We build machines for sign makers and sell them through dealers. Our customers make illuminated channel letters and want a large 3D printer, on its own stand, that prints the side walls of the letters from filament.

1. It prints letters up to 550 x 550 mm in one piece, with walls up to 70 mm deep.
2. Outlines are true within 0.5 mm over 500 mm, so that faces cut on a router drop in.
3. It takes 1.75 mm filament on 1 kg spools: 200 mm across, 52 mm bore, up to 80 mm wide, 15 N each when full. Two spools stay on the machine.
4. The nozzle works at 230 °C. The print surface reaches 60 °C within 10 minutes.
5. The travel speed between nozzle and print surface is up to 150 mm/s.
6. It runs from a 230 V earthed socket through a standard detachable IEC C13 lead, and is rated at 800 W.
7. An emergency stop within reach of the front cuts power to the motors and all heaters. Nothing may sink when power goes.
8. With spools on, it needs no more than 1.1 m of width and 1.25 m of depth. Nothing rises above 2 m. The print surface is 800 to 1,000 mm above the floor and open to the operator from the front.
9. Machine and stand together weigh 50 kg at most, and come apart for delivery.
10. It works in a sign workshop, with acrylic and aluminium dust in the air.
11. A dealer's technician changes nozzles and worn drive parts with hand tools, without taking the axes off the machine.
12. Jobs are loaded and started at the machine, without a computer.
13. We expect to sell 400 a year.

We assemble and test in house. Our suppliers cover castings, mouldings, machining, sheet metal, welding, extrusions, printed parts, coating, electronics and catalogue components.

## Design

**What a 550 mm letter asks for**

A 550 mm letter needs room around it for a priming line and for homing, so I give X and Y 606 mm between stops. Z gets 78 mm for a 70 mm wall. The process loads are small: I estimate 15 N to push filament through the nozzle. Inertia, friction and squareness size the drives.

**Moving the head, not the bed**

A sliding bed is the usual small-printer layout. Here the plate would be about 616 mm deep with its edges, and 550 mm of stroke makes 1,166 mm. That leaves 84 mm of the permitted depth for frame, electronics and spools. A plate of that size and its slightly smaller glass, 3 mm thick each, would also weigh about 5.6 kg (3.1 + 2.5), no less than the estimated 5.4 kg of a complete bridge. So the bed is fixed and a bridge runs front to rear.

For height, lifting the whole bridge would need two screws kept in step. Only the front part of the head rises instead, about 0.6 kg on one screw. The lowest fixed piece of the carriage is 88 mm above the bed, 18 mm over a 70 mm wall.

**A low frame on a stand**

Four 45 x 90 mm beams in 6063 make a frame 780 x 957 mm. Their slots take nuts anywhere along them, so most attachments need no holes in the beams. The stand is welded 25 x 25 x 1.5 mm steel tube. Eight M6 screws from below hold the machine to it. The print surface comes out at 897 mm.

**Keeping the bridge square**

Two Y motors could lose step separately and rack the bridge. One motor drives both belts through a 10 mm cross shaft. At the full 0.6 N m, half goes across: 300 x 561 / (80,000 x 982) = 0.0021 rad, or 0.03 mm at the belt. A 5 mm shaft would twist sixteen times as much, 0.5 mm, which is the whole tolerance. Slackening one coupling screw lets the bridge be squared.

The two Y drives and the X drive use one extruded module, 45 x 40 mm, with a 15 mm profile rail inside and a 15 mm belt lying in the open face. The belt returns through a tunnel in the section. Under the 14 N head, the bridge bends about 0.02 mm at mid-span, counting only the module's base; its twist comes on top.

**Force at each axis**

The 32-tooth pulleys move 96 mm a turn, so 150 mm/s is only 94 rpm and needs no reducer. With 0.9° motors, a full step is 0.24 mm, and 32 microsteps bring it to 0.0075 mm.

- Y: 0.6 N m / 15.3 mm = 39 N holding, about 27 N running. At 500 mm/s² the bridge needs 5.4 x 0.5 = 2.7 N plus friction, estimated at 13 N in all.
- X: 0.44 N m gives over 28 N, about 20 N running. Accelerating the 1.4 kg head takes 0.7 N; the rest is for friction and cables.
- Z: 0.28 N m on a 2 mm lead at 25% efficiency gives 220 N, against 6 N of weight. A screw of that efficiency cannot be driven backwards by its load, so the head stays up without power. A belt would need a brake.
- Feed: 0.125 N m running on 7.3 mm wheels gives 34 N, against 15 N at the nozzle and an estimated 2 N of drag.

Each drive housing has a 22 mm seat bored through both cheeks. It fits either a NEMA 17 motor's pilot or a flanged 6900 bearing, so one housing serves all three modules.

**Feeding a head that travels**

A feeder on the frame would lighten the head. But filament with 0.75 mm of play in a tube turning 220° loses 0.75 x 3.84 = 2.9 mm at each reversal. The feeder therefore rides on the head, and the tube only guides. It is 1,100 mm long; the far front corner is 940 mm away in a straight line.

The heat break is stainless 303 with a 3.9 mm neck and a 2 mm bore. If the nozzle catches on a letter and Y stalls, the neck sees 39 x 32 / 5.4 = 230 MPa. Cold-drawn bar yields near 400 MPa when cool, but that condition isn't specified yet, and the sum still lacks the loss of strength when hot and the bridge's momentum; both must go in before release. The neck lets through about 6 W, which a finned sink and fan carry off.

The spool pegs have 81 mm of clear length for an 80 mm spool. Their ends stand 84 mm apart, so a spool can be lifted in between them.

**A flat bed at 60 °C**

Six hundred watts at 24 V would be 25 A, so the bed pad runs on mains through a solid-state relay. A 200 W supply then covers everything else. Plate and glass store about 5.8 kJ/K: 5.8 x 40 / 0.6 = 390 s to 60 °C before losses.

The 3 mm aluminium plate rests on nine sprung screws over three box-section bearers, for levelling. It grows more than the glass, so sprung clips hold the glass down and eccentric acetal stops are set against its cold edges.

**Cables and the stop circuit**

A slit hose rolls along the left beam to the bridge. A drag chain goes on to the head, bending at 32 mm against its 28 mm minimum. Its 16 links give 432 mm, and half the stroke plus the bend needs 405 mm.

The electronics sit in a shallow housing over the rear beam, so they lift off the stand with the machine. The latching stop button drops a two-pole relay: one pole cuts 24 V to motors and nozzle heater, the other the bed's mains. A touch screen and USB socket sit at the front right.

**Making 400 a year**

The modules use 2 x 680 + 795 = 2,155 mm of profile per machine, 862 m a year, enough for an own die. The rail's shoulder, belt tunnel and screw ports are all in the section, leaving sawing, drilling and tapping. Housings and saddles are sawn from their own profiles too.

Flat plates are laser cut. Covers, posts and housing are bent sheet with relief at the corners, so no press tools are needed. The feeder body and lever are milled, because motor, wheels and pivot must line up. The pulley shafts, stub shaft, heat sink and heat break are turned. The fan duct is printed in PA12, as its hollow bend would need a mould. Rails, belts, motors, bearings, feed wheels and electrical parts are bought.

**Assembly and service**

The stand is welded and coated first. Slot nuts go into the beams before the frame closes; then come bed, Y modules, bridge, head, housing and console. The bridge's cables go in last, with their plugs on, since hose and chain open. A belt is freed by sliding out one keeper with the bridge in place. The nozzle unscrews from below.

**Check against the brief**

1. Letter size: met, 606 x 606 x 78 mm of travel.
2. Accuracy: to be tested. The couplings' spiders give more than the shaft. Their twist, the bridge's and the letter's shrinkage have to be worked out first.
3. Filament and two spools: met, with pegs 28 mm thick and 81 mm long for 52 mm bores and 80 mm width. A full spool stresses its peg's 16 mm spigot by 15 x 40.5 / 402 = 1.5 MPa.
4. 230 °C nozzle and 10-minute warm-up: to be tested; 6.5 minutes before losses, which I have yet to calculate.
5. 150 mm/s: met in Y, with 27 N for an estimated 13 N. X has 20 N, but its friction and cable drag still need a figure.
6. C13 lead: met by the C14 inlet. 800 W: to be tested. Bed and full supply output make 600 + 200 W, and supply losses would add to that; the motors should not need full output, but the 24 V loads must be added up to show it.
7. Emergency stop and holding head: met by layout. The button is on the front wall of its box, 905 mm up and 0.77 m from the screen's middle, in sight and reach from both sides. On the left wall it would be hidden from the right, where the operator stands at the screen.
8. Space: met, about 960 mm wide and 1,130 mm deep, from the stop button to the spools. The tube cannot rise above (1,100 + 1,311 + 1,101) / 2 = 1,756 mm. Surface height 897 mm, open to the front over a beam that stands 43 mm higher.
9. Mass: to be weighed. I budget 40 kg, but the pieces add up to about 36 kg for the machine and 10 kg for the stand, which is close to the limit. Separation from the stand: met.
10. Dust: to be tested. Belts cover most of each opening, but the only seals on the axes are the rail blocks' wipers and those in the bearings. If dust gets past them, the openings need cover strips. The housing's fan blows workshop air onto the motor drivers. Aluminium dust can short them or the mains parts beside them, so the fan's inlet has a filter mat, which is changed from outside by snapping off its grille. The mat costs airflow, so the drivers' temperature has to be measured with it in place.
11. Service: access met for belts and nozzle; the work is to be tried with hand tools. Access to motors, pulleys, feed wheels and rail blocks isn't shown; each needs its steps of removal planned.
12. Use without a computer: met by the touch screen and USB socket.
13. 400 a year: the chosen processes suit it, but the hours for assembly and test, at about eight machines a week, are not yet estimated.

Four weak spots stay open. The motors run without encoders, so a lost step goes unnoticed; X and Y need them. Motor, screen and USB leads share a four-pole plug type, and only their places on the board and the colours of two motor leads tell them apart; they need keyed plugs. The stand's glides do not adjust, so an uneven floor needs shims until levelling feet replace them. The head's lower stop is level with the print surface, so a bed set too low cannot be reached; the stop screw must move down.

design.py (build123d, millimetres) builds the pieces and their assembly, and ends with product, the parts list, where each made piece names the folder of its shop programs. Its other words: bodies: what moves as one, the first standing still; joins: how the copies of a body hold; joints: a tree, each at 0 in the pose drawn; stops: copies that meet at the end of a range; couples: gears, screws, belts and cables; springs: their two ends; cables: drawn only; order: each copy with the way it comes from, and how far; show: about six seconds of the product at work; carries: the load of its use; yearly: how many are made in a year; spec: the ratings, loads, sizes and flows of such a product; drives: what moves each axis; tools: tool points with their payload; unit: two parts of one bought reducer or screw. Part 1 of 5:

FILE: design.py
"""Channel-letter printer on its stand: a fixed bed under a belt-driven bridge, with a head that rises on a screw."""

import math
from collections import defaultdict, namedtuple
from contextlib import contextmanager
from functools import cache, wraps

from build123d import *


UP, DOWN, RIGHT, LEFT, REAR, FRONT = (0, 0, 1), (0, 0, -1), (1, 0, 0), (-1, 0, 0), (0, 1, 0), (0, -1, 0)
SIDES = (-1, 1)
PITCH = {2: 0.4, 3: 0.5, 4: 0.7, 5: 0.8, 6: 1, 8: 1.25}
CLEAR = {3: 3.4, 4: 4.5, 5: 5.5, 6: 6.6, 8: 9}
SINK = {3: 6.8, 4: 9}
CLINCH = {3: 4.2, 4: 5.4}  # holes for self-clinching nuts and standoffs
LEAD_IN, NUT_H, LOCK_T = 0.5, 3.2, 1
GROMMET = (18, 14)  # hole and bore: a four-pole plug passes
RELIEF = 0.5  # between two bends that meet at a corner

# Stand
TUBE, TUBE_WALL, TUBE_R = 25, 1.5, 2
STAND_TOP, GLIDE_H, LEG_OVER, LEG_CAP, LEG_CAP_T = 840, 4, 3, (10, 85), 3

# Frame of 45 x 90 beams with 10 mm slots
CELL, SLOT_W, LIP, SLOT_FLOOR, CORE_D = 45, 10, 2.2, 16, 6.8
OUTER, DEPTH, CAP_T, PLATE_T = 390, 957, 3, 4
INNER, BEAM_X, BACK = OUTER - CELL, OUTER - CELL / 2, DEPTH - CAP_T
CROSS_YS = (CELL / 2, BACK - CELL / 2)
BOTTOM = STAND_TOP + LEG_OVER + LEG_CAP_T + PLATE_T
FINE_LINE = (1.2, 0.4)  # width and depth of the grooves that run along the extrusions
TOP = BOTTOM + 2 * CELL
LOW_SLOT, HIGH_SLOT = BOTTOM + CELL / 2, TOP - CELL / 2
CORNER_PLATE, FOOT_IN, CORNER_HOLES = 134, 1.5 * CELL, (1.5 * CELL, 2.5 * CELL)
LEG_X, LEG_YS = OUTER - FOOT_IN, (FOOT_IN, BACK - FOOT_IN)
LONG_RAIL, SHORT_RAIL = LEG_YS[1] - LEG_YS[0] - TUBE, 2 * LEG_X - TUBE
BRACKET, BRACKET_HOLE, BRACKET_T = 40, 24, 4

# Bed
BED_Y, BED_TOP = 390, 897
SHEET, GLASS, BED_PLATE = (630, 610, 0.5), (640, 620, 3), (676, 672, 3)
GLASS_Z = BED_TOP - SHEET[2] - GLASS[2]
BED_PLATE_Z = GLASS_Z - BED_PLATE[2]
HEATER, PAD_R, HEATER_T, FOAM_T = 600, 10, 1.5, 5
BEARER_W, BEARER_H, BEARER_WALL, BEARER_L = 40, 20, 1.5, 2 * INNER - 12  # the slot strips go in past their ends
BEARER_YS, BEARER_BOLT_X, STRAP_PITCH = (-210, 0, 210), 300, 24
ADJUSTER_XS, BED_SPRING_L = (-250, 0, 250), BED_PLATE_Z - NUT_H - BOTTOM - BEARER_H
CLIP_XS, CLIP_T, CLIP_HOLE = (-135, 0, 135), 0.3, 11
GLASS_STOP_D, GLASS_STOP_THROW, GLASS_STOP_AT = 12, 1, 210
BED_RIM_Y, BED_EARTH_X, CORD_X, CORD_D = 324, 310, 275, 7

# Belt modules: x across, y along from the idler end, z up from the base
MODULE_W, MODULE_H, MODULE_WALL, MODULE_LIP, MODULE_SLOT = 45, 40, 3, 2.2, 19.6
MODULE_LINES = (12, 30)
MODULE_BASE, RAIL_SEAT, RAIL_W, RAIL_SHOULDER, TUNNEL = 12, 14, 15, 2, (16.4, 2, 9.5)
PORT_X, PORT_Z, BASE_HOLE_X = 12.3, 7, 17.5
Y_START, Y_LENGTH, X_END, X_LENGTH = 135, 680, 380, 795
TEETH, BELT_PITCH, BELT_W, BELT_T = 32, 3, 15, 1.2
PULLEY_R, AXLE_Z = 14.9, 22.5
BELT_TOP = AXLE_Z + PULLEY_R + BELT_T
TRAVEL, BLOCK_L, RAIL_PITCH, END_STOP, BUMPER = 606, 42, 40, (8, 16), (2, 5)
RAIL_L, RAIL_HOLES, BLOCK_TOP = TRAVEL + BLOCK_L + 2 * BUMPER[0], 16, RAIL_SEAT + 16
RAIL_SCREWS = [(k - (RAIL_HOLES - 1) / 2) * RAIL_PITCH for k in (0, 2, 4, 6, 9, 11, 13, 15)]
END_STOP_Y = (RAIL_L + END_STOP[0]) / 2
BLOCK_HOLES = [(sx * 12.5, sy * 10) for sx in SIDES for sy in SIDES]  # MGN15C block, 25 x 20
SADDLE_HOLES = [(sx * 12.5, sy * 16.5) for sx in SIDES for sy in SIDES]
SADDLE_FOOT, SADDLE_TOP = BLOCK_TOP + 3, 52
KEEPER, KEEPER_T, KEEPER_SCREW_Z = (45, 12), 1.5, 46
HOUSING_L, HOUSING_FOOT, HOUSING_END, HOUSING_IN = 52, 5, 4, 16
DRIVE_H, IDLER_H, DRIVE_Y, IDLER_Y, PULL_X = 45, 55, 28, 24, 6
IDLER_STEP, IDLER_COVER_T, IDLER_COVER_LIP, IDLER_COVER_SCREWS = 48, 1, 14, [(-14, 40), (8, 40)]
IDLER_SLIDE = (-2, 1)  # takes up two teeth of the belt, which is set to 25 N
FORK_T, FORK_BACK, HUB_X, SEAT_D = 3, 23, 12.2, 22.02
NEMA, NEMA_PILOT = 42.3, 22  # NEMA 17 face: M3 on a 31 square, 22 pilot
NEMA_HOLES = [(sx * 15.5, sy * 15.5) for sx in SIDES for sy in SIDES]
Y_MOTOR, X_MOTOR, Z_MOTOR, FEED_MOTOR = 60, 48, 34, 21.5
SIDE_PLATE_YS, SIDE_PLATE_T, SIDE_PLATE_PITCH = (177, 767.5), 3, 28
COUPLING_L, COUPLING_XS, COUPLING_HUB, COUPLING_SCREWS = 30, (-265, 305), 11, (-9.5, 9.5)
SHAFT_GAP = COUPLING_L / 2 - COUPLING_HUB + 0.5  # from a coupling's middle to the shaft ends, which stay clear of its spider
STUB_END, MOTOR_SHAFT, MOTOR_TAIL = COUPLING_XS[1] + SHAFT_GAP, 30, 15
SWITCH_HOLES, SWITCH_OVER = (28, 36), 9  # from the sensing end of a flat home switch

# Bridge
Y_CARRIAGE, Y_RANGE = 768, (-591, 15)
ANGLE, ANGLE_T = 50, 6
X_BACK, X_AXIS_Z = 790, TOP + SADDLE_TOP + ANGLE_T + MODULE_W / 2
HEAD_X, X_RANGE, Z_RANGE = -299, (-8, 598), (-75, 3)
FOOT_PITCH, X_SWITCH = 14, -332
TRAY_X, TRAY_W, TRAY_H, TRAY_Z, TRAY_T = 362, 70, 41, 1069, 1.2
TRAY_BRACKET_XS, TRAY_BRACKET_T, TRAY_HOLE_ZS = (-298, 192, 298), 3, (13, 29)
LEDGE_Z, CHAIN_XS, CHAIN_SCREW_XS, CHAIN_PITCH, CHAIN_Y = 35, (-5, 325), (24, 312), 27, 57
CHAIN_W, CHAIN_H, CHAIN_FLOOR = 22, 18, 1.5
CHAIN_LINKS, CHAIN_LANE, CHAIN_ANCHOR, CHAIN_END_L, CHAIN_END_HOLES = 16, 22, -40, 28, (9, 21)
HOSE_D, HOSE_X, HOSE_Z, HOSE_BRACKET_X, HOSE_THREAD, HOSE_WAY_D = 18, -445, 978, -403, 25, 30
HOSE_TRAY_YS, HOSE_TRAY_Z, HOSE_TRAY_SCREWS, HOSE_CLIP_Y = (140, 940), BOTTOM + 1, (200, 540, 880), 490

# Head: x from its middle, y from the filament, z from the nozzle's tip
NOZZLE_X, NOZZLE_Y, NOZZLE_Z = 4, 679, BED_TOP + 75
HEAD_PLATE_Y, HEAD_PLATE_T, HEAD_PLATE_X, HEAD_PLATE_Z = 53, 6, 27, (13, 158)
SADDLE_Z = X_AXIS_Z - NOZZLE_Z
Z_RAIL_X, Z_RAIL_Z, Z_RAIL_L, Z_BLOCK_Z, Z_BLOCK_L = -12, 16, 140, 126, 45.4
Z_RAIL_HOLES = [Z_RAIL_Z + 7.5 + 25 * k for k in range(6)]  # MGN12 rail, 25 pitch
Z_BLOCK_HOLES = [(Z_RAIL_X + sx * 10, Z_BLOCK_Z + sz * 10) for sx in SIDES for sz in SIDES]  # MGN12H block, 20 x 20
Z_STOP = (-1.5, Z_BLOCK_Z - Z_BLOCK_L / 2 + Z_RANGE[0] - 4.25)
SCREW_AT, NUT_HOLES = (13.5, 46.5), (6, 21)
TOP_PLATE_T, TOP_SCREWS, Z_SWITCH_AT = 5, [(-23, 56), (-16.5, 56), (30, 96)], (-18, 36)
TRAY_Y = X_BACK + TRAY_BRACKET_T
TOW_AT, LOOP_X = (-36, TRAY_Y + CHAIN_LANE - NOZZLE_Y), 16  # the drag chain's moving end, and where the harness rises from it
GUSSET_T, GUSSET_SCREW_ZS = 6, (88, 140)
SLIDE_Y, SLIDE_T, SLIDE_X, SLIDE_Z = 35, 5, 25, (4, 152)
SLIDE_NOSE_X, SLIDE_NOSE_W, SLIDE_NOSE_Z = 6, 8, HEAD_PLATE_Z[1] - Z_RANGE[1]
SHELF_Y, SHELF_Z, SHELF_SCREW_XS, WALL_Y = -12, (58, 66), (-8, 12), (7, 13)
FEED_Z, FEED_TEETH, FEED_MODULE, GRIP_D, WHEEL_Y = 88, 17, 0.5, 7.3, (-11, 3)  # a pair of dual-drive wheels for 1.75 filament, 5 bore
FEED_X, PINCH_X = (NOZZLE_X + s * FEED_TEETH * FEED_MODULE / 2 for s in SIDES)
NIP = 4.5  # from the wheels' axes to the guide above and the funnel below
PIVOT = (FEED_X + 15.5, FEED_Z + 15.5)
LEVER_Y, LEVER_ARM, LEVER_TAB, LEVER_OPEN, LEVER_PIN = (-15, 6.7), (FEED_Z + 10.5, FEED_Z + 20.5), -44, 5.3, (3, FEED_Z - 13)
SPRING_AT, SPRING_Z, SPRING_POCKET = (-21, -6), 75, 3
RUNOUT_H, RUNOUT_PORT, RUNOUT_HOLES, GUIDE_D = 15, 5, [(-6, 10), (6, 10)], 4
NOZZLE_L, NOZZLE_HEX = 21, (2, 5)  # a long M6 nozzle: its end seals on the heat break, and its hexagon stays clear of the block
BLOCK_Z, BREAK_NECK, BREAK_NOSE, SINK_NOSE, CARTRIDGE, THERMISTOR = (5.5, 27.5), 4.5, 4, FEED_Z - NIP, (-8, 12), (-9.5, 21)
SINK_Z, BREAK_THREADS = BLOCK_Z[1] + BREAK_NECK, (BLOCK_Z[1] - NOZZLE_L, 7)
BREAK_IN = BREAK_THREADS[1] + BREAK_NOSE
PROBE_AT, PROBE_PITCH, PROBE_DROP, PROBE_FLANGE = (-17.5, 11.5), 18, 14, 2.3
BLOWER_Z, DUCT_MOUTH, DUCT_SCREWS = 16, 12, [(-13.5, 10), (21.5, 10)]
BLOWER_HOLES = [(NOZZLE_X + s * 17.5, BLOWER_Z + 20 + s * 17.5) for s in SIDES]
COVER_Y, COVER_X, COVER_Z, COVER_SIDE, COVER_T = -24, 26, (15, 198), 6, 1
COVER_SCREWS, FAN_Z, HEAD_LEAD = {-1: [(-1, 62)], 1: [(-1, 62), (10, 96)]}, 50, (-12, -6)
COVER_NOTCH, LEAD_X = (-17, (67, 112)), 22.8
HEAD_BOARD, HEAD_BOARD_Z, HEAD_BOARD_HOLES = (44, 56), 160, [(-17, -23), (17, 23)]
HEAD_PLUGS = {"Harness": (13, 12), "Run-out": (1, 21), "Feed motor": (-12, 1), "Probe": (-12, 13), "Heater": (-13, -11), "Thermistor": (11, -11), "Blower": (-14, -22), "Fan": (6, -22)}

# Rear housing between its posts
CASE_X, CASE_Y, CASE_D, CASE_Z, CASE_H, CASE_T, CASE_LIP = 313, 888, 62, 955, 213, 1, 16
POST_Y, POST_D, POST_H, POST_TOP_W, POST_T, POST_PLATE_T = 880, 74, 226, 51, 1.2, 2
POST_W, POST_SCREW_X, POST_SCREW_YS, POST_FOOT_YS = OUTER - CASE_X, 22, (-14, 14), (-19, 19)
POST_HEEL, POST_LIP, POST_LIP_SCREW, PANEL_T = (11, CROSS_YS[1] - POST_Y - POST_D / 2), 22, 13, 1
CASE_SCREW_ZS, CASE_WAY_Z, CASE_WAY_D = (25, 185), 70, 30
PANEL_SCREWS = [(x, z) for x in (-280, 0, 280) for z in (9, CASE_H - 9)]
FLOOR_HOLE_XS, FLOOR_HOLE_Y, GLAND_Y = (-260, 240), 14, 11
BOARD, BOARD_AT, BOARD_STANDOFF = (150, 110), (-205, 100), 8
BOARD_HOLES = [(x, sy * 50) for x in (-70, 0, 70) for sy in SIDES]
BOARD_PLUGS = {"X motor": (-52, 46), "Y motor": (-22, 46), "Z motor": (18, 46), "Supply": (68, 30), "Stop contact": (68, 16), "Stop coil": (68, -2),
               "Case fan": (68, -16), "Bed relay": (68, -30), "Head": (-66, 8), "X home": (-67, -18), "Z home": (-67, -34), "Y home": (-54, -47), "Stop button": (-38, -47),
               "Bed sensor": (-18, -47), "Screen": (16, -47), "USB": (36, -47)}
BOARD_DRIVERS = {"X": (-48, 28), "Y": (-18, 28), "Z": (12, 28), "E": (-46, 3)}
HARNESS_PINS = ["VM", "HEATER", "E_A1", "E_A2", "E_B1", "E_B2", "PROBE_IN", "PROBE_OUT", "BLOWER", "+24V", "T_NOZZLE", "GND", "GND", "GND", "+5V", "RUNOUT"]
SUPPLY_AT, RELAY_AT, SSR_AT, EARTH_AT = (175, 150), (0, 140), (0, 60), (230, 60)  # on the housing's front wall
CASE_FAN, CASE_FAN_PITCH, CASE_FAN_AT, PANEL_EARTH = (80, 15), 71.5, (-225, 80), (120, 50)  # on the back panel
FAN_FILTER = (3, 10)  # thickness of its flange, and the whole
SUPPLY_HOLES, RELAY_PITCH, SSR_PITCH = [(sx * 91, sz * 21) for sx in SIDES for sz in SIDES], 60, 47.6
POST_EARTH, FRAME_EARTH, LUG_L, LUG_T = (44, 115), (33, 0), 12, 0.6
MAINS_SWITCH_AT, MAINS_INLET_AT, LEAD_OUT_Z = (29, 190), (32, 70), 45
SWITCH_CUT, INLET_CUT = (19.2, 22), (27.5, 31.5)  # panel cut-outs of a two-pole rocker and a fused IEC C14 inlet

# Spool holder
ARM_X, ARM_Y, ARM_W, ARM_D, ARM_L, ARM_T, ARM_LEAN = 140, 905, 28, 32, 228, 2, 37
ARM_PLATE = (56, 56, 4)
ARM_SCREWS = [(sx * 21, y) for sx in SIDES for y in (19, 35)]
BAIL_ON_ARM, BAIL_L, BAIL_W, BAIL_T, BAIL_LEAN, BAIL_PITCH = 88, 114, 32, 3, 43, 14
PEG_ON_ARM, PEG_D, PEG_L, PEG_LIP = 140, 28, 84, (35, 3)  # for a 1 kg spool: 200 across, 52 bore, to 80 wide
PEG_SPIGOT, EYE_X, EYE_SPIGOT = 16, ARM_X - (ARM_W + PEG_L) / 2, 8

# Console and stop box
CONSOLE_X, CONSOLE_Y, CONSOLE_H, CONSOLE_T = 436, (-2, 154), 98, 1
SCREEN_X, SCREEN_Y, SCREEN_H, BASE_T = 295, 60, 22, 1.5
SCREEN_AT, WINDOW, SCREEN_STANDOFF = (362, 30), (96, 46), 8
SCREEN_HOLES = [(SCREEN_AT[0] + sx * 57, SCREEN_AT[1] + sy * 22) for sx in SIDES for sy in SIDES]
BASE_SCREWS, BOX_SCREWS, SCREEN_WAY = [(BEAM_X, 30), (320, CROSS_YS[0])], [(402, 13), (402, 47)], (416, 30)
SCREEN_SCREW_YS, SCREEN_SCREW_Z, USB_AT, CONSOLE_WAY = (16, 44), 14, (70, -12), (412, 136)
CONSOLE_FOOT, CONSOLE_FOOT_T = (OUTER + 16, 108), 2
STOP_W, STOP_D, STOP_T, STOP_Z, STOP_TAB_Y, STOP_BUTTON_Z = 42, 65, 1.5, (857, 942), 78, 905


# Features that the pieces share. Every hole is listed on its piece, for the drilling programs.

Bore = namedtuple("Bore", "at way d depth blind tap pitch thread sink flat ream")
bores = []


def piece(make):
    """Builds a piece once, and keeps the list of its holes with it."""
    @cache
    @wraps(make)
    def made(*sizes):
        bores.clear()
        shape = make(*sizes)
        shape.bores = list(bores)
        return shape
    return made


def rod(at, way, d, length, mode=Mode.ADD):
    with Locations(Plane(at, z_dir=way)):
        Cylinder(d / 2, length, align=(Align.CENTER, Align.CENTER, Align.MIN), mode=mode)


def cone(at, way, d0, d1, length, mode=Mode.ADD):
    with Locations(Plane(at, z_dir=way)):
        Cone(d0 / 2, d1 / 2, length, align=(Align.CENTER, Align.CENTER, Align.MIN), mode=mode)


def slab(xs, ys, zs, mode=Mode.ADD):
    with Locations((sum(xs) / 2, sum(ys) / 2, sum(zs) / 2)):
        Box(abs(xs[1] - xs[0]), abs(ys[1] - ys[0]), abs(zs[1] - zs[0]), mode=mode)


def drill(points, way, d, depth, blind=False, sink=0, flat=False, ream=False, tap=0, pitch=0, thread=0):
    """Holes from the points along way: a blind one ends in the drill's point, a flat one in a counterbore's floor."""
    for at in map(Vector, points):
        bores.append(Bore(at, Vector(way), d, depth, blind, tap, pitch, thread, sink, flat, ream))
        rod(at, way, d, depth, Mode.SUBTRACT)
        if blind and not flat:
            cone(at + Vector(way) * depth, way, d, 0, 0.3 * d, Mode.SUBTRACT)
        if sink:
            cone(at, way, sink, d, (sink - d) / 2, Mode.SUBTRACT)
        if tap:
            rod(at, way, tap, thread, Mode.SUBTRACT)


def lead_in(points, way, d):
    """A chamfer at the mouth of a seat."""
    for at in map(Vector, points):
        bores.append(Bore(at, Vector(way), d, 0, True, 0, 0, 0, d + 2 * LEAD_IN, False, False))
        cone(at, way, d + 2 * LEAD_IN, d, LEAD_IN, Mode.SUBTRACT)


def tap(points, way, size, length, blind=False, pitch=None):
    """Tapped holes; a blind one is drilled three pitches deeper than its thread."""
    pitch = pitch or PITCH[size]
    drill(points, way, round(size - pitch + 0.01, 1), length + 3 * pitch * blind, blind, tap=size, pitch=pitch, thread=length)


def span(width):
    return -width / 2, width / 2


def outline(points, r=0):
    with BuildSketch() as sketch:
        Polygon(*points, align=None)
        if r:
            fillet(sketch.vertices(), r)
    return sketch.sketch


def mirrored(points):
    """The whole of an outline that is symmetric about x = 0."""
    return [*points, *((-x, y) for x, y in reversed(points))]


def oblong(x, y, w, h, r=0):
    """A rectangle about (x, y); with r half its height, a slot."""
    with BuildSketch() as sketch:
        with Locations((x, y)):
            if r == h / 2:
                SlotOverall(w, h)
            elif r:
                RectangleRounded(w, h, r)
            else:
                Rectangle(w, h)
    return sketch.sketch


def fine_line(x, y):
    """Cuts a V-groove into a section's upright face."""
    with Locations((x, y)):
        Polygon((FINE_LINE[1], 0), (0, FINE_LINE[0] / 2), (-FINE_LINE[1], 0), (0, -FINE_LINE[0] / 2), align=None, mode=Mode.SUBTRACT)


def prism(section, axis, ends, mode=Mode.ADD):
    """Extrudes a section along X (drawn in y, z), Y (in x, z) or Z (in x, y)."""
    lo, hi = sorted(ends)
    plane = {"X": Plane.YZ.offset(lo), "Y": Plane.XZ.offset(-hi), "Z": Plane.XY.offset(lo)}[axis]
    extrude(plane * section, hi - lo, dir=plane.z_dir, mode=mode)


def turned(profile):
    """Revolves a profile of (radius, z) about Z."""
    revolve(Plane.XZ * outline(profile), Axis.Z)


def folded(points, t, r=None):
    """The section of a bent sheet that lies to the left of a line; r is the inside radius."""
    r, line = r or t, [Vector(p) for p in points]
    ways = [(b - a).normalized() for a, b in zip(line, line[1:])]
    lefts = [Vector(-w.Y, w.X) for w in ways]
    other = [p + (a + b) * (t / (1 + a.dot(b))) for p, a, b in zip(line, [lefts[0], *lefts], [*lefts, lefts[-1]])]
    with BuildSketch() as sketch:
        Polygon(*line, *reversed(other), align=None)
        for k in range(1, len(line) - 1):
            outside, inside = (line[k], other[k]) if ways[k - 1].cross(ways[k]).Z > 0 else (other[k], line[k])
            fillet(sketch.vertices().sort_by_distance(inside)[0], r)
            fillet(sketch.vertices().sort_by_distance(outside)[0], r + t)
    return sketch.sketch


def open_box(w, d, h, t):
    """Four flanges bent up from a base on z = 0; the front and rear ones lap the ends of the others."""
    edge = 2 * t + RELIEF
    with BuildPart() as part:
        prism(folded([(0, h), (0, 0), (w, 0), (w, h)], t), "Y", (edge, d - edge))
        prism(folded([(0, h), (0, 0), (d, 0), (d, h)], t), "X", (edge, w - edge))
        for y in (0, d - t):
            slab((0, w), (y, y + t), (edge, h))
        for x in (0, w - t):
            slab((x, x + t), (t + RELIEF, d - t - RELIEF), (edge, h))
    return part.part


def polar(r, degrees):
    return r * math.cos(math.radians(degrees)), r * math.sin(math.radians(degrees))


def spur(module, teeth, backlash):
    """Involute teeth of 20 degrees, one of them on +x."""
    pitch_r, angle = module * teeth / 2, math.radians(20)
    involute = lambda a: math.tan(a) - a
    half = lambda r: math.degrees((math.pi * module / 2 - backlash) / (2 * pitch_r) + involute(angle) - involute(math.acos(min(1, pitch_r * math.cos(angle) / r))))
    radii = [pitch_r - 1.25 * module, pitch_r, pitch_r + module]
    with BuildSketch() as sketch:
        with BuildLine():
            for k in range(teeth):
                mid = 360 * k / teeth
                rise, fall = ([polar(r, mid + s * half(r)) for r in radii] for s in SIDES)
                ThreePointArc(*rise)
                Line(rise[2], fall[2])
                ThreePointArc(*reversed(fall))
                Line(fall[0], polar(radii[0], mid + 360 / teeth - half(radii[0])))
        make_face()
    return sketch.sketch


# Stand

def stand_tube(length, vented):
    with BuildPart() as part:
        with BuildSketch():
            RectangleRounded(TUBE, TUBE, TUBE_R)
            RectangleRounded(TUBE - 2 * TUBE_WALL, TUBE - 2 * TUBE_WALL, TUBE_R - TUBE_WALL, mode=Mode.SUBTRACT)
        extrude(amount=length)
        if vented:
            drill([(TUBE / 2, 0, length / 2)], LEFT, 3, TUBE_WALL)  # lets the air out as it is welded shut
    return part.part


@piece
def make_stand_leg():
    return stand_tube(STAND_TOP + LEG_OVER - GLIDE_H, False)


@piece
def make_stand_long_rail():
    return stand_tube(LONG_RAIL, True)


@piece
def make_stand_short_rail():
    return stand_tube(SHORT_RAIL, True)


def corner_holes(far):
    return (CELL / 2, far), (far, CELL / 2)


@piece
def make_leg_cap():
    """Welded on a leg, and screwed to the frame from below; its origin is under the frame's outer corner."""
    near, far = LEG_CAP
    with BuildPart() as part:
        prism(outline([(near, CELL + near), (CELL + near, near), (far, near), (far, far), (near, far)], 3), "Z", (0, LEG_CAP_T))
        drill([(*xy, LEG_CAP_T) for xy in corner_holes(CORNER_HOLES[0])], DOWN, 7, LEG_CAP_T)
    return part.part


# Frame

def beam_section(closed_face=False):
    """45 x 90 with six slots for 45-series nuts; the front beam has a skin over the two on its -x face."""
    half = CELL / 2
    chamber = mirrored([(4.8, half - SLOT_FLOOR), (10.3, 12), (10.3, half - LIP)])
    slots = [(y, turn) for y in (-half, half) for turn in (-90, 90, 0 if y > 0 else 180)]
    with BuildSketch() as sketch:
        RectangleRounded(CELL, 2 * CELL, 2)
        for y, turn in slots:
            with Locations(Location((0, y), turn)):
                Polygon(*chamber, align=None, mode=Mode.SUBTRACT)
                if not (closed_face and turn == 90):
                    with Locations((0, half)):
                        Rectangle(SLOT_W, 3 * LIP, mode=Mode.SUBTRACT)
        Polygon(*mirrored([(4.8, -16), (10.3, -10.4), (20.7, -10.4), (20.7, 10.4), (10.3, 10.4), (4.8, 16)]), align=None, mode=Mode.SUBTRACT)
        with GridLocations(32.8, CELL + 32.8, 2, 2):
            Rectangle(8.6, 8.6, mode=Mode.SUBTRACT)
        with GridLocations(0, CELL, 1, 2):
            Circle(CORE_D / 2, mode=Mode.SUBTRACT)
        if closed_face:
            for y in span(CELL):
                fine_line(-half, y)
    return sketch.sketch


@piece
def make_side_beam():
    with BuildPart() as part:
        prism(beam_section(), "Y", (0, BACK - CAP_T))
        bolts = [(CELL / 2, y - CAP_T, z) for y in CROSS_YS for z in span(CELL)]
        drill(bolts, LEFT, 13.5, SLOT_FLOOR, blind=True, flat=True)
        drill(bolts, LEFT, CLEAR[8], CELL - SLOT_FLOOR)
    return part.part


def cross_beam(closed_face):
    with BuildPart() as part:
        prism(beam_section(closed_face), "X", (-INNER, INNER))
        for side in SIDES:
            tap([(side * INNER, 0, z) for z in span(CELL)], (-side, 0, 0), 8, 24)
    return part.part


@piece
def make_front_beam():
    return cross_beam(True)


@piece
def make_rear_beam():
    return cross_beam(False)


@piece
def make_corner_plate():
    """Lies under a corner, with its origin at the frame's outer corner."""
    with BuildPart() as part:
        prism(outline([(2, 2), (CORNER_PLATE, 2), (CORNER_PLATE, CELL), (CELL, CORNER_PLATE), (2, CORNER_PLATE)], 3), "Z", (0, PLATE_T))
        drill([(*xy, PLATE_T) for far in CORNER_HOLES for xy in corner_holes(far)], DOWN, CLEAR[6], PLATE_T)
    return part.part


# Bed

ADJUSTERS = [(x, y) for y in BEARER_YS for x in ADJUSTER_XS]
CLIPS = [*(Location((x, s * GLASS[1] / 2), 90 * s) for s in SIDES for x in CLIP_XS), *(Location((s * GLASS[0] / 2, 0), 90 - 90 * s) for s in SIDES)]
CLIP_SCREWS = [(at * Pos(CLIP_HOLE, 0)).position for at in CLIPS]
GLASS_STOPS = [Rot(0, 0, 90 * k) * Pos(GLASS[k % 2] / 2 + GLASS_STOP_D / 2, s * GLASS_STOP_AT) for k in range(4) for s in SIDES]


def clip_reach(d):
    """From a P-clip's screw to the middle of what it holds."""
    return d / 2 + 8


BED_EARTH, CORD_SCREW = (BED_EARTH_X, BED_RIM_Y), (CORD_X - clip_reach(CORD_D), BED_RIM_Y)


@piece
def make_bearer_strap():
    with BuildPart() as part:
        prism(oblong((BEARER_BOLT_X - BEAM_X) / 2 + 2, 0, 98, 42, 4), "Z", (0, PLATE_T))
        drill([(0, y, PLATE_T) for y in span(STRAP_PITCH)], DOWN, CLEAR[6], PLATE_T)
        drill([(BEARER_BOLT_X - BEAM_X, 0, PLATE_T)], DOWN, CLEAR[5], PLATE_T)
    return part.part


@piece
def make_bearer():
    with BuildPart() as part:
        with BuildSketch(Plane.YZ):
            Rectangle(BEARER_W, BEARER_H)
            Rectangle(BEARER_W - 2 * BEARER_WALL, BEARER_H - 2 * BEARER_WALL, mode=Mode.SUBTRACT)
        extrude(amount=BEARER_L / 2, both=True)
        drill([(s * BEARER_BOLT_X, 0, BEARER_H / 2) for s in SIDES], DOWN, 11, BEARER_WALL)  # the bolt's head goes through, and bears on the lower wall
        drill([(s * BEARER_BOLT_X, 0, -BEARER_H / 2) for s in SIDES], UP, CLEAR[5], BEARER_WALL)
        drill([(x, 0, BEARER_H / 2) for x in ADJUSTER_XS], DOWN, CLEAR[4], BEARER_H)
    return part.part


@piece
def make_bed_plate():
    w, d, t = BED_PLATE
    with BuildPart() as part:
        prism(oblong(0, 0, w, d, 8), "Z", (0, t))
        drill([(x, y, t) for x, y in ADJUSTERS], DOWN, 4.1, t, sink=SINK[4])
        tap([(p.X, p.Y, t) for p in (*CLIP_SCREWS, *(at.position for at in GLASS_STOPS))], DOWN, 3, t)
        tap([(*CORD_SCREW, t)], DOWN, 4, t)
        drill([(*BED_EARTH, t)], DOWN, CLEAR[4], t)
    return part.part


def bed_pad(t):
    with BuildPart() as part:
        prism(oblong(0, 0, HEATER, HEATER, PAD_R), "Z", (0, t))
        drill([(x, y, t) for x, y in ADJUSTERS], DOWN, 16, t)
    return part.part


@piece
def make_bed_insulation():
    return bed_pad(FOAM_T)


@piece
def make_build_sheet():
    with BuildPart() as part:
        prism(oblong(0, 0, *SHEET[:2], 2), "Z", (0, SHEET[2]))
    return part.part


@piece
def make_glass_clip():
    """A leaf that presses on the glass and lets it grow; its origin is at the foot of the glass's edge."""
    with BuildPart() as part:
        prism(folded([(-4.5, GLASS[2]), (1.7, GLASS[2]), (1.7, 0), (CLIP_HOLE + 5, 0)], CLIP_T, 4 * CLIP_T), "Y", span(16))
        drill([(CLIP_HOLE, 0, CLIP_T)], DOWN, CLEAR[3], CLIP_T)
    return part.part


@piece
def make_glass_stop():
    """An eccentric, turned against the edge of the cold glass and screwed tight; the plate grows more than the glass. Its origin is on its screw"""
    with BuildPart() as part:
        rod((0, GLASS_STOP_THROW, 0), UP, GLASS_STOP_D, GLASS[2])
        drill([(0, 0, GLASS[2])], DOWN, CLEAR[3], GLASS[2])
    return part.part


def coil(outer, wire, length):
    with BuildPart() as part:
        turned([(outer / 2 - wire, 0), (outer / 2, 0), (outer / 2, length), (outer / 2 - wire, length)])
    return part.part


BED_SPRING = {"wire": 1.2, "outer": 8, "active_coils": 5, "free_length": 21, "fitted_length": BED_SPRING_L}
LEVER_SPRING = {"wire": 0.9, "outer": 7, "active_coils": 9, "free_length": 32, "fitted_length": LEVER_ARM[0] + SPRING_POCKET - SPRING_Z}


@piece
def make_bed_spring():
    return coil(BED_SPRING["outer"], BED_SPRING["wire"], BED_SPRING["fitted_length"])


# Belt modules

Y_MIDDLE = Y_CARRIAGE + sum(Y_RANGE) / 2 - Y_START  # the middle of the travel, along a module
X_MIDDLE = X_END - HEAD_X - sum(X_RANGE) / 2
FOOT_XS = [s * BEAM_X + dx for s in SIDES for dx in span(FOOT_PITCH)]
X_SWITCH_Y = X_BACK - SADDLE_TOP + 1  # its sensing end, 1 behind the head plate


def module_section():
    w, inside, (tunnel_w, floor, roof) = MODULE_W / 2, MODULE_W / 2 - MODULE_WALL, TUNNEL
    lip = MODULE_H - MODULE_LIP
    with BuildSketch() as sketch:
        with Locations((0, MODULE_H / 2)):
            RectangleRounded(2 * w, MODULE_H, 1)
        room = [(9, RAIL_SEAT), (9, MODULE_BASE), (inside, MODULE_BASE), (inside, lip), (MODULE_SLOT / 2, lip), (MODULE_SLOT / 2, MODULE_H + 1)]
        Polygon(*mirrored(room), align=None, mode=Mode.SUBTRACT)
        with Locations((RAIL_W / 2, MODULE_BASE)):  # the rail is pushed against this shoulder as it is screwed down
            Rectangle(RAIL_SHOULDER, RAIL_SEAT + RAIL_SHOULDER - MODULE_BASE, align=(Align.MIN, Align.MIN))
        for z in MODULE_LINES:
            for s in SIDES:
                fine_line(s * w, z)
        with Locations((0, (floor + roof) / 2)):
            RectangleRounded(tunnel_w, roof - floor, 1, mode=Mode.SUBTRACT)
        with Locations(*((s * PORT_X, PORT_Z) for s in SIDES)):
            Circle(3.3 / 2, mode=Mode.SUBTRACT)
    return sketch.sketch


def module_holes(length, middle):
    """Threads for the housings, the rail and the end stops."""
    for y, way in ((0, REAR), (length, FRONT)):
        tap([(s * PORT_X, y, PORT_Z) for s in SIDES], way, 4, 9)
    tap([(0, middle + y, RAIL_SEAT) for y in (-END_STOP_Y, *RAIL_SCREWS, END_STOP_Y)], DOWN, 3, RAIL_SEAT - TUNNEL[2])


@piece
def make_y_profile():
    with BuildPart() as part:
        prism(module_section(), "Y", (0, Y_LENGTH))
        module_holes(Y_LENGTH, Y_MIDDLE)
        for s in SIDES:
            tap([(s * MODULE_W / 2, y + dy - Y_START, PORT_Z) for y in SIDE_PLATE_YS for dy in span(SIDE_PLATE_PITCH)], (-s, 0, 0), 4, 6, blind=True)
    return part.part


@piece
def make_x_profile():
    with BuildPart() as part:
        prism(module_section(), "Y", (0, X_LENGTH))
        module_holes(X_LENGTH, X_MIDDLE)
        tap([(s * BASE_HOLE_X, X_END - x, 0) for x in (*FOOT_XS, *TRAY_BRACKET_XS, HOSE_BRACKET_X) for s in SIDES], UP, 4, MODULE_BASE)
        tap([(MODULE_W / 2, X_END - X_SWITCH, X_BACK - X_SWITCH_Y - y) for y in SWITCH_HOLES], LEFT, 3, MODULE_WALL)
    return part.part


@piece
def make_end_stop():
    """Butts against the rail's end and carries a bumper above it, so that the ball block stays wholly on the rail"""
    t, h = END_STOP
    with BuildPart() as part:
        slab(span(RAIL_W), span(t), (0, h))
        drill([(0, 0, h)], DOWN, CLEAR[3], h)
    return part.part


@piece
def make_side_plate():
    """Its origin is on the seam between beam and module."""
    with BuildPart() as part:
        prism(oblong(0, -10, CELL, 60, 3), "X", (0, SIDE_PLATE_T))
        drill([(SIDE_PLATE_T, 0, HIGH_SLOT - TOP)], LEFT, CLEAR[6], SIDE_PLATE_T)
        drill([(SIDE_PLATE_T, y, PORT_Z) for y in span(SIDE_PLATE_PITCH)], LEFT, CLEAR[4], SIDE_PLATE_T)
    return part.part


def housing_section():
    """The hollow profile that both housings are cut from; y = 0 lies against the module."""
    with BuildSketch() as sketch:
        with Locations((0, HOUSING_L / 2)):
            RectangleRounded(MODULE_W, HOUSING_L, 1.5)
        with Locations((0, (HOUSING_FOOT + HOUSING_L - HOUSING_END) / 2)):
            RectangleRounded(2 * HOUSING_IN, HOUSING_L - HOUSING_FOOT - HOUSING_END, 0.5, mode=Mode.SUBTRACT)
    return sketch.sketch


def belt_windows(height):
    return oblong(0, PORT_Z, TUNNEL[0], 6, 2.5), oblong(0, (35 + height + 6) / 2, BELT_W + 2, height + 6 - 35, 2.5)


def axle_slot():
    return oblong(IDLER_Y + sum(IDLER_SLIDE) / 2, AXLE_Z, IDLER_SLIDE[1] - IDLER_SLIDE[0] + 5.2, 5.2, 2.6)


def housing_body(height):
    """The windows for both runs of the belt, two screw holes, and holes for their driver."""
    prism(housing_section(), "Z", (0, height))
    for window in belt_windows(height):
        prism(window, "Y", (0, HOUSING_FOOT), Mode.SUBTRACT)
    drill([(s * PORT_X, 0, PORT_Z) for s in SIDES], REAR, CLEAR[4], HOUSING_FOOT)
    drill([(s * PORT_X, HOUSING_L, PORT_Z) for s in SIDES], FRONT, 7.5, HOUSING_END)


@piece
def make_drive_housing():
    cheek = MODULE_W / 2 - HOUSING_IN
    with BuildPart() as part:
        housing_body(DRIVE_H)
        drill([(-MODULE_W / 2, DRIVE_Y, AXLE_Z)], RIGHT, SEAT_D, MODULE_W, ream=True)  # each cheek takes a NEMA 17 pilot, or a flanged 6900 bearing set in retaining compound
        for s in SIDES:
            lead_in([(s * MODULE_W / 2, DRIVE_Y, AXLE_Z)], (-s, 0, 0), SEAT_D)
        drill([(-MODULE_W / 2, DRIVE_Y + y, AXLE_Z + z) for y, z in NEMA_HOLES], RIGHT, 6, cheek)
        drill([(MODULE_W / 2, DRIVE_Y + y, AXLE_Z + z) for y, z in NEMA_HOLES], LEFT, CLEAR[3], cheek)
        tap([(cheek / 2 - MODULE_W / 2, y - SWITCH_OVER, DRIVE_H) for y in SWITCH_HOLES], DOWN, 3, 5, blind=True)
    return part.part


@piece
def make_idler_housing():
    with BuildPart() as part:
        housing_body(IDLER_H)
        prism(axle_slot(), "X", span(MODULE_W), Mode.SUBTRACT)
        drill([(s * PULL_X, HOUSING_L, AXLE_Z) for s in SIDES], FRONT, CLEAR[3], HOUSING_END)
        slab((-MODULE_W / 2, HOUSING_IN), (0, HOUSING_L), (IDLER_STEP, IDLER_H), Mode.SUBTRACT)
        tap([(x, HOUSING_L, z) for x, z in IDLER_COVER_SCREWS], FRONT, 3, HOUSING_END)
    return part.part


@piece
def make_idler_cover():
    """Closes the housing beside its tall cheek, and keeps fingers out of the belt."""
    t = IDLER_COVER_T
    y, z = HOUSING_L + t, IDLER_STEP + 2 * t
    with BuildPart() as part:
        prism(folded([(y, z - IDLER_COVER_LIP), (y, z), (0, z)], t), "X", (-MODULE_W / 2, HOUSING_IN - 0.5))
        drill([(x, y, z) for x, z in IDLER_COVER_SCREWS], FRONT, CLEAR[3], t)
    return part.part


@piece
def make_tension_fork():
    """Its origin is on the idler's axle."""
    w = HOUSING_IN - 0.3
    with BuildPart() as part:
        prism(folded([(w, -7), (w, FORK_BACK), (-w, FORK_BACK), (-w, -7)], FORK_T), "Z", span(14))
        drill([(-w, 0, 0)], RIGHT, 5.2, 2 * w)
        tap([(s * PULL_X, FORK_BACK, 0) for s in SIDES], FRONT, 3, FORK_T)
    return part.part


GRIP_W, GRIP_FOOT, GRIP_RIDGE = 32, SADDLE_FOOT - BLOCK_TOP, BELT_TOP - BELT_T - BLOCK_TOP
GROOVES, GROOVE_W, GROOVE_DEPTH = 13, 2, 1.2


@piece
def make_belt_grip():
    """Lies on the ball block; its grooves take the teeth of both ends of the belt."""
    with BuildPart() as part:
        slab(span(GRIP_W), span(BLOCK_L), (0, GRIP_FOOT))
        slab(span(BELT_W), span(BLOCK_L), (0, GRIP_RIDGE))
        with Locations((0, 0, GRIP_RIDGE)):
            with GridLocations(0, BELT_PITCH, 1, GROOVES):
                Box(BELT_W, GROOVE_W, 2 * GROOVE_DEPTH, mode=Mode.SUBTRACT)
        drill([(x, y, GRIP_FOOT) for x, y in BLOCK_HOLES], DOWN, CLEAR[3], GRIP_FOOT)
    return part.part


def saddle_section():
    """Feet under the lips, thin legs beside the belt, a roof over its keeper, and the table above."""
    leg, foot, table = BELT_W / 2 + 0.2, SADDLE_FOOT + 2, MODULE_H + 1.5
    return outline(mirrored([(leg, BELT_TOP + KEEPER_T + 0.2), (leg, SADDLE_FOOT), (16, SADDLE_FOOT), (16, foot), (leg + 1.6, foot), (leg + 1.6, table), (18, table), (18, SADDLE_TOP)]))


@piece
def make_saddle():
    table = SADDLE_TOP - MODULE_H - 1.5
    with BuildPart() as part:
        prism(saddle_section(), "Y", span(BLOCK_L))
        drill([(x, y, SADDLE_FOOT) for x, y in BLOCK_HOLES], UP, CLEAR[3], 2)
        drill([(x, y, SADDLE_TOP) for x, y in BLOCK_HOLES], DOWN, 6, table)
        tap([(x, y, SADDLE_TOP) for x, y in SADDLE_HOLES], DOWN, 4, table)
        tap([(0, -BLOCK_L / 2, KEEPER_SCREW_Z)], REAR, 3, 6, blind=True)
    return part.part


KEEPER_CORNER = (-BLOCK_L / 2 - KEEPER_T, BELT_TOP)


@piece
def make_belt_keeper():
    """Slides in under the saddle's roof and keeps the belt's teeth in the grip; drawn out, it frees the belt with the bridge in place"""
    (w, h), t = KEEPER, KEEPER_T
    with BuildPart() as part:
        prism(Pos(KEEPER_CORNER) * outline([(0, 0), (w, 0), (w, t), (t, t), (t, h), (0, h)]), "X", span(BELT_W))
        drill([(0, KEEPER_CORNER[0], KEEPER_SCREW_Z)], REAR, CLEAR[3], t)
    return part.part


# The stub shaft, from the coupling outward: a flat, the clip's groove, a bearing seat, the pulley's flat, the second bearing seat and a head
STUB_D, STUB_L, STUB_HEAD, STUB_FLAT = 9.99, OUTER + 1.5 - STUB_END, (13, 2), 4.5
STUB_PLAY = 0.3  # between clip and bearing, as the housing's width is left as extruded
STUB_GROOVE = INNER - 1.5 - STUB_PLAY - STUB_END - 1.1
STUB_FLATS = [(1.5, 9), (BEAM_X - HUB_X - STUB_END - 4, BEAM_X - HUB_X - STUB_END + 4)]
STUB_PROFILE = [(0, 0), (STUB_D / 2 - 0.5, 0), (STUB_D / 2, 0.5), (STUB_D / 2, STUB_GROOVE), (4, STUB_GROOVE), (4, STUB_GROOVE + 1.1), (STUB_D / 2, STUB_GROOVE + 1.1),
                (STUB_D / 2, STUB_L), (STUB_HEAD[0] / 2, STUB_L), (STUB_HEAD[0] / 2, STUB_L + STUB_HEAD[1]), (0, STUB_L + STUB_HEAD[1])]


@piece
def make_stub_shaft():
    with BuildPart() as part:
        turned(STUB_PROFILE)
        for zs in STUB_FLATS:
            slab((STUB_FLAT, 6), span(10), zs, Mode.SUBTRACT)
    return part.part


# The pulley shaft, from the motor outward. It slips over the motor's shaft and runs in the outer cheek, which takes half of the belt's 50 N.
SLEEVE_END, SLEEVE_BORE = HOUSING_IN - 0.5, 5.01
SLEEVE_L = SLEEVE_END + MODULE_W / 2 + 1.5
SLEEVE_PROFILE = [*STUB_PROFILE[:3], (STUB_D / 2, SLEEVE_L), (STUB_HEAD[0] / 2, SLEEVE_L), (STUB_HEAD[0] / 2, SLEEVE_L + STUB_HEAD[1]), (0, SLEEVE_L + STUB_HEAD[1])]


@piece
def make_pulley_shaft():
    with BuildPart() as part:
        turned(SLEEVE_PROFILE)
        drill([(0, 0, 0)], UP, SLEEVE_BORE, SLEEVE_L + STUB_HEAD[1], ream=True, sink=SLEEVE_BORE + 2 * LEAD_IN)
        drill([(STUB_D / 2, 0, SLEEVE_END - HUB_X)], LEFT, 4.1, STUB_D / 3)  # the pulley's set screw goes through to the motor's flat
    return part.part


CROSS_SHAFT_L = COUPLING_XS[1] - COUPLING_XS[0] - 2 * SHAFT_GAP


@piece
def make_cross_shaft():
    with BuildPart() as part:
        rod((0, 0, 0), UP, 10, CROSS_SHAFT_L)
        chamfer(part.edges().filter_by(GeomType.CIRCLE), LEAD_IN)
    return part.part


# Bridge

FOOT_BACK = X_BACK + ANGLE_T - Y_CARRIAGE


def foot_section():
    back = FOOT_BACK
    return outline([(back - ANGLE, 0), (back, 0), (back, ANGLE), (back - ANGLE_T, ANGLE), (back - ANGLE_T, ANGLE_T), (back - ANGLE, ANGLE_T)])


@piece
def make_bridge_foot():
    """An angle on a Y saddle; its origin is the middle of the saddle's table."""
    with BuildPart() as part:
        prism(foot_section(), "X", span(MODULE_W))
        drill([(x, y, ANGLE_T) for x, y in SADDLE_HOLES], DOWN, CLEAR[4], ANGLE_T, sink=SINK[4])
        drill([(x, FOOT_BACK, ANGLE_T + MODULE_W / 2 + s * BASE_HOLE_X) for x in span(FOOT_PITCH) for s in SIDES], FRONT, CLEAR[4], ANGLE_T)
    return part.part


@piece
def make_tray_bracket():
    """Its origin is on the middle line of the X module's base."""
    low, high = -MODULE_W / 2, TRAY_Z + TRAY_H - 4 - X_AXIS_Z
    with BuildPart() as part:
        prism(oblong(0, (low + high) / 2, 26, high - low, 3), "Y", (0, TRAY_BRACKET_T))
        drill([(0, 0, z) for z in (-BASE_HOLE_X, BASE_HOLE_X, *(TRAY_Z + z - X_AXIS_Z for z in TRAY_HOLE_ZS))], REAR, CLEAR[4], TRAY_BRACKET_T)
    return part.part

@piece
def make_chain_tray():
    t, edge = TRAY_T, 2 * TRAY_T + RELIEF
    with BuildPart() as part:
        prism(folded([(0, TRAY_H), (0, 0), (TRAY_W, 0), (TRAY_W, LEDGE_Z), (CHAIN_Y - 7, LEDGE_Z)], t), "X", (-TRAY_X, TRAY_X - edge))
        for xs in ((-TRAY_X, CHAIN_XS[0]), (CHAIN_XS[1], TRAY_X)):
            slab(xs, (TRAY_W / 2, TRAY_W), (LEDGE_Z - edge - 1, LEDGE_Z), Mode.SUBTRACT)
        prism(folded([(TRAY_X - 10, 0), (TRAY_X, 0), (TRAY_X, TRAY_H)], t), "Y", (edge, TRAY_W - edge))
        drill([(x, 0, z) for x in TRAY_BRACKET_XS for z in TRAY_HOLE_ZS], REAR, CLINCH[4], t)
        drill([(x, CHAIN_Y, LEDGE_Z) for x in CHAIN_SCREW_XS], DOWN, CLINCH[3], t)
        drill([(CHAIN_ANCHOR + x, CHAIN_LANE, 0) for x in CHAIN_END_HOLES], UP, CLINCH[3], t)
    return part.part


@piece
def make_hose_bracket():
    """Hangs from the X module's base and holds the fitting on the hose's moving end; the wires slip in from below."""
    x, z, rim = HOSE_X - HOSE_BRACKET_X, HOSE_Z - X_AXIS_Z, HOSE_THREAD / 2 + 7
    with BuildPart() as part:
        prism(outline([(x - rim, z - rim), (9, z - rim), (9, 24), (-11, 24), (-11, z + rim), (x - rim, z + rim)], 3), "Y", (0, TRAY_BRACKET_T))
        drill([(0, 0, s * BASE_HOLE_X) for s in SIDES], REAR, CLEAR[4], TRAY_BRACKET_T)
        drill([(x, 0, z)], REAR, HOSE_THREAD + 0.4, TRAY_BRACKET_T)
        slab((x - 5, x + 5), (0, TRAY_BRACKET_T), (z - rim, z), Mode.SUBTRACT)
    return part.part


@piece
def make_hose_tray():
    """Along the left beam, under the hose's lower run"""
    with BuildPart() as part:
        prism(folded([(-TRAY_W - 10, 9), (-TRAY_W - 10, 0), (0, 0), (0, LOW_SLOT + 9 - HOSE_TRAY_Z)], TRAY_T), "Y", HOSE_TRAY_YS)
        drill([(0, y, LOW_SLOT - HOSE_TRAY_Z) for y in HOSE_TRAY_SCREWS], LEFT, CLEAR[6], TRAY_T)
        drill([(HOSE_X + OUTER + clip_reach(HOSE_D), HOSE_CLIP_Y, 0)], UP, CLINCH[4], TRAY_T)
    return part.part


# Head

HEAD_PLATE_BACK, SLIDE_BACK = HEAD_PLATE_Y + HEAD_PLATE_T, SLIDE_Y + SLIDE_T
HEAD_MOUNT = [(y, SADDLE_Z + x) for x, y in SADDLE_HOLES]
SHELF_MID, TOP_PLATE_Z = sum(SHELF_Z) / 2, HEAD_PLATE_Z[1] + TOP_PLATE_T
FAN_HOLES = [(sx * 16, FAN_Z + sz * 16) for sx in SIDES for sz in SIDES]  # 40 mm fan, holes on a 32 square
WALL_TOP, LEAD_NOTCH = FEED_Z + 23, (SLIDE_X, 24, 13, 18, 3.5)
PIN_HOLE = 2.97  # for a 3 m6 pin, pressed in
PROBE_HOLES = [(PROBE_AT[0], PROBE_AT[1] + y) for y in span(PROBE_PITCH)]


@piece
def make_head_plate():
    low, high = HEAD_PLATE_Z
    with BuildPart() as part:
        slab(span(2 * HEAD_PLATE_X), (HEAD_PLATE_Y, HEAD_PLATE_BACK), HEAD_PLATE_Z)
        drill([(x, HEAD_PLATE_Y, z) for x, z in HEAD_MOUNT], REAR, CLEAR[4], HEAD_PLATE_T, sink=SINK[4])
        tap([(Z_RAIL_X, HEAD_PLATE_Y, z) for z in Z_RAIL_HOLES], REAR, 3, HEAD_PLATE_T)
        tap([(Z_STOP[0], HEAD_PLATE_Y, Z_STOP[1])], REAR, 5, HEAD_PLATE_T)
        tap([(x, y, high) for x, y in TOP_SCREWS[:2]], DOWN, 3, 6, blind=True)
        tap([(HEAD_PLATE_X, HEAD_PLATE_Y + HEAD_PLATE_T / 2, z) for z in GUSSET_SCREW_ZS], LEFT, 3, 7, blind=True)
    return part.part


@piece
def make_head_gusset():
    y, top = HEAD_PLATE_Y, HEAD_PLATE_Z[1]
    xs = (HEAD_PLATE_X, HEAD_PLATE_X + GUSSET_T)
    with BuildPart() as part:
        prism(outline([(y - 2, 80), (y + 14, 80), (y + 53, 98), (y + 53, top), (y + 18, top), (y + 18, top - 9), (y - 2, top - 9)], 2), "X", xs)
        prism(outline([(y + 10, 96), (y + 44, 108), (y + 44, 144)], 3), "X", xs, Mode.SUBTRACT)
        drill([(xs[1], y + HEAD_PLATE_T / 2, z) for z in GUSSET_SCREW_ZS], LEFT, CLEAR[3], GUSSET_T)
        tap([(*TOP_SCREWS[2], top)], DOWN, 3, 6, blind=True)
    return part.part


@piece
def make_top_plate():
    """Carries the Z motor and its home switch; its tail tows the drag chain."""
    (sx, sy), (tx, ty) = SCREW_AT, TOW_AT
    with BuildPart() as part:
        edge = [(-HEAD_PLATE_X, sy - 22), (sx + 22, sy - 22), (sx + 22, ty + 12), (tx, ty + 12), (tx, ty - 12), (0, ty - 22), (0, sy + 28), (-HEAD_PLATE_X, sy + 15)]
        prism(outline(edge, 3), "Z", (HEAD_PLATE_Z[1], TOP_PLATE_Z))
        drill([(sx, sy, TOP_PLATE_Z)], DOWN, NEMA_PILOT + 0.3, TOP_PLATE_T)
        tap([(tx + x, ty, TOP_PLATE_Z) for x in CHAIN_END_HOLES], DOWN, 3, TOP_PLATE_T)
        drill([(x, y, TOP_PLATE_Z) for x, y in (*TOP_SCREWS, *((sx + x, sy + y) for x, y in NEMA_HOLES))], DOWN, CLEAR[3], TOP_PLATE_T)
        tap([(*Z_SWITCH_AT, TOP_PLATE_Z)], DOWN, 8, TOP_PLATE_T, pitch=1)
    return part.part


@piece
def make_slide_plate():
    """Its nose is the upper stop: it meets the top plate while the home switch is still clear."""
    with BuildPart() as part:
        prism(oblong(0, sum(SLIDE_Z) / 2, 2 * SLIDE_X, SLIDE_Z[1] - SLIDE_Z[0], 2), "Y", (SLIDE_Y, SLIDE_BACK))
        prism(oblong(SLIDE_NOSE_X, SLIDE_Z[1], SLIDE_NOSE_W, 2 * (SLIDE_NOSE_Z - SLIDE_Z[1]), 1), "Y", (SLIDE_Y, SLIDE_BACK))
        drill([(x, SLIDE_Y, z) for x, z in Z_BLOCK_HOLES], REAR, CLEAR[3], SLIDE_T)
        drill([(x, SLIDE_Y, Z_BLOCK_Z) for x in NUT_HOLES], REAR, CLEAR[3], SLIDE_T)
        drill([(x, SLIDE_BACK, SHELF_MID) for x in SHELF_SCREW_XS], FRONT, CLEAR[4], SLIDE_T, sink=SINK[4])
        tap([(x, SLIDE_BACK, z) for x, z in DUCT_SCREWS], FRONT, 3, SLIDE_T)
        tap([(x, SLIDE_BACK, z) for x, z in BLOWER_HOLES], FRONT, 2, SLIDE_T)
    return part.part


@piece
def make_feeder_body():
    """A shelf for the hot end, with a wall on it for the feed motor."""
    wall = WALL_Y[1] - WALL_Y[0]
    with BuildPart() as part:
        slab(span(2 * SLIDE_X), (SHELF_Y, SLIDE_Y), SHELF_Z)
        slab(span(2 * SLIDE_X), WALL_Y, (SHELF_Z[1], WALL_TOP))
        prism(oblong(*LEAD_NOTCH), "Z", SHELF_Z, Mode.SUBTRACT)  # the hot end's leads come up here
        drill([(FEED_X, WALL_Y[0], FEED_Z)], REAR, 12, wall)
        drill([(FEED_X, WALL_Y[1], FEED_Z)], FRONT, NEMA_PILOT + 0.1, 2.5, blind=True, flat=True)
        drill([(FEED_X + x, WALL_Y[0], FEED_Z + z) for x, z in NEMA_HOLES[:3]], REAR, CLEAR[3], wall, sink=SINK[3])
        drill([(PIVOT[0], WALL_Y[0], PIVOT[1])], REAR, CLEAR[3], wall)
        drill([(LEVER_PIN[0], WALL_Y[0], LEVER_PIN[1])], REAR, PIN_HOLE, wall, ream=True, sink=3.6)
        drill([(NOZZLE_X, 0, SHELF_Z[0])], UP, 10, SHELF_Z[1] - SHELF_Z[0], ream=True)
        lead_in([(NOZZLE_X, 0, SHELF_Z[0])], UP, 10)
        lead_in([(FEED_X, WALL_Y[1], FEED_Z)], FRONT, NEMA_PILOT + 0.1)
        tap([(NOZZLE_X, SHELF_Y, SHELF_MID)], REAR, 3, -SHELF_Y - 4)
        tap([(*SPRING_AT, SHELF_Z[0])], UP, 3, SHELF_Z[1] - SHELF_Z[0])
        tap([(x, y, SHELF_Z[0]) for x, y in PROBE_HOLES], UP, 3, SHELF_Z[1] - SHELF_Z[0])
        tap([(x, SLIDE_Y, SHELF_MID) for x in SHELF_SCREW_XS], FRONT, 4, 8, blind=True)
        tap([(NOZZLE_X + x, y, WALL_TOP) for x, y in RUNOUT_HOLES], DOWN, 3, 6, blind=True)
        for s in SIDES:
            tap([(s * SLIDE_X, y, z) for y, z in COVER_SCREWS[s]], (-s, 0, 0), 3, 4, blind=True)
    return part.part


FORK_Y, FORK_Z, LEVER_FOOT = (WHEEL_Y[0] - 0.2, WHEEL_Y[1] + 0.2), FEED_Z + 7.5, LEVER_PIN[1] - 3.8  # the fork for the pinch wheel


def lever_section():
    """Its arm runs out through the cover as a thumb tab, which opens the wheels with 17 N."""
    (low, high), left, right = LEVER_ARM, LEVER_PIN[0] + 1.5, PIVOT[0] + 5
    return outline([(left, LEVER_FOOT), (left + 8, LEVER_FOOT), (right, FEED_Z), (right, high), (LEVER_TAB, high), (LEVER_TAB, low), (left, low)], 3.5)


@piece
def make_feed_lever():
    low, high = LEVER_ARM
    with BuildPart() as part:
        prism(lever_section(), "Y", LEVER_Y)
        slab((0, SLIDE_X), FORK_Y, (0, FORK_Z), Mode.SUBTRACT)
        drill([(PIVOT[0], LEVER_Y[0], PIVOT[1])], REAR, 5, LEVER_Y[1] - LEVER_Y[0], ream=True)
        drill([(PINCH_X, LEVER_Y[0], FEED_Z)], REAR, PIN_HOLE, LEVER_Y[1] - LEVER_Y[0], ream=True)
        lead_in([(PIVOT[0], LEVER_Y[0], PIVOT[1])], REAR, 5)
        lead_in([(PINCH_X, LEVER_Y[0], FEED_Z)], REAR, PIN_HOLE)
        drill([(*SPRING_AT, low)], UP, 7.5, SPRING_POCKET, blind=True, flat=True)
        drill([(NOZZLE_X, 0, high)], DOWN, GUIDE_D + 2, high - FORK_Z)  # swings clear of the filament guide
    return part.part


BUSH_FLANGE = 3
BUSH_L = WALL_Y[0] - LEVER_Y[0] + BUSH_FLANGE
BUSH_PROFILE = [(1.55, 0), (2.2, 0), (2.48, 0.3), (2.48, BUSH_L - BUSH_FLANGE + 0.2), (3.5, BUSH_L - BUSH_FLANGE + 0.2), (3.5, BUSH_L), (1.55, BUSH_L)]


@piece
def make_lever_bush():
    with BuildPart() as part:
        turned(BUSH_PROFILE)
    return part.part


@piece
def make_lever_spring():
    return coil(LEVER_SPRING["outer"], LEVER_SPRING["wire"], LEVER_SPRING["fitted_length"])


# The filament guide, from its tip just above the wheels to its thread in the run-out sensor
GUIDE_SHANK, GUIDE_BORE = WALL_TOP - FEED_Z - NIP, 2.2
GUIDE_PROFILE = [(GUIDE_BORE / 2, 0), (GUIDE_D / 2, 0), (GUIDE_D / 2, GUIDE_SHANK), (3, GUIDE_SHANK), (3, GUIDE_SHANK + RUNOUT_PORT), (GUIDE_BORE / 2, GUIDE_SHANK + RUNOUT_PORT)]


@piece
def make_filament_guide():
    with BuildPart() as part:
        turned(GUIDE_PROFILE)
    return part.part
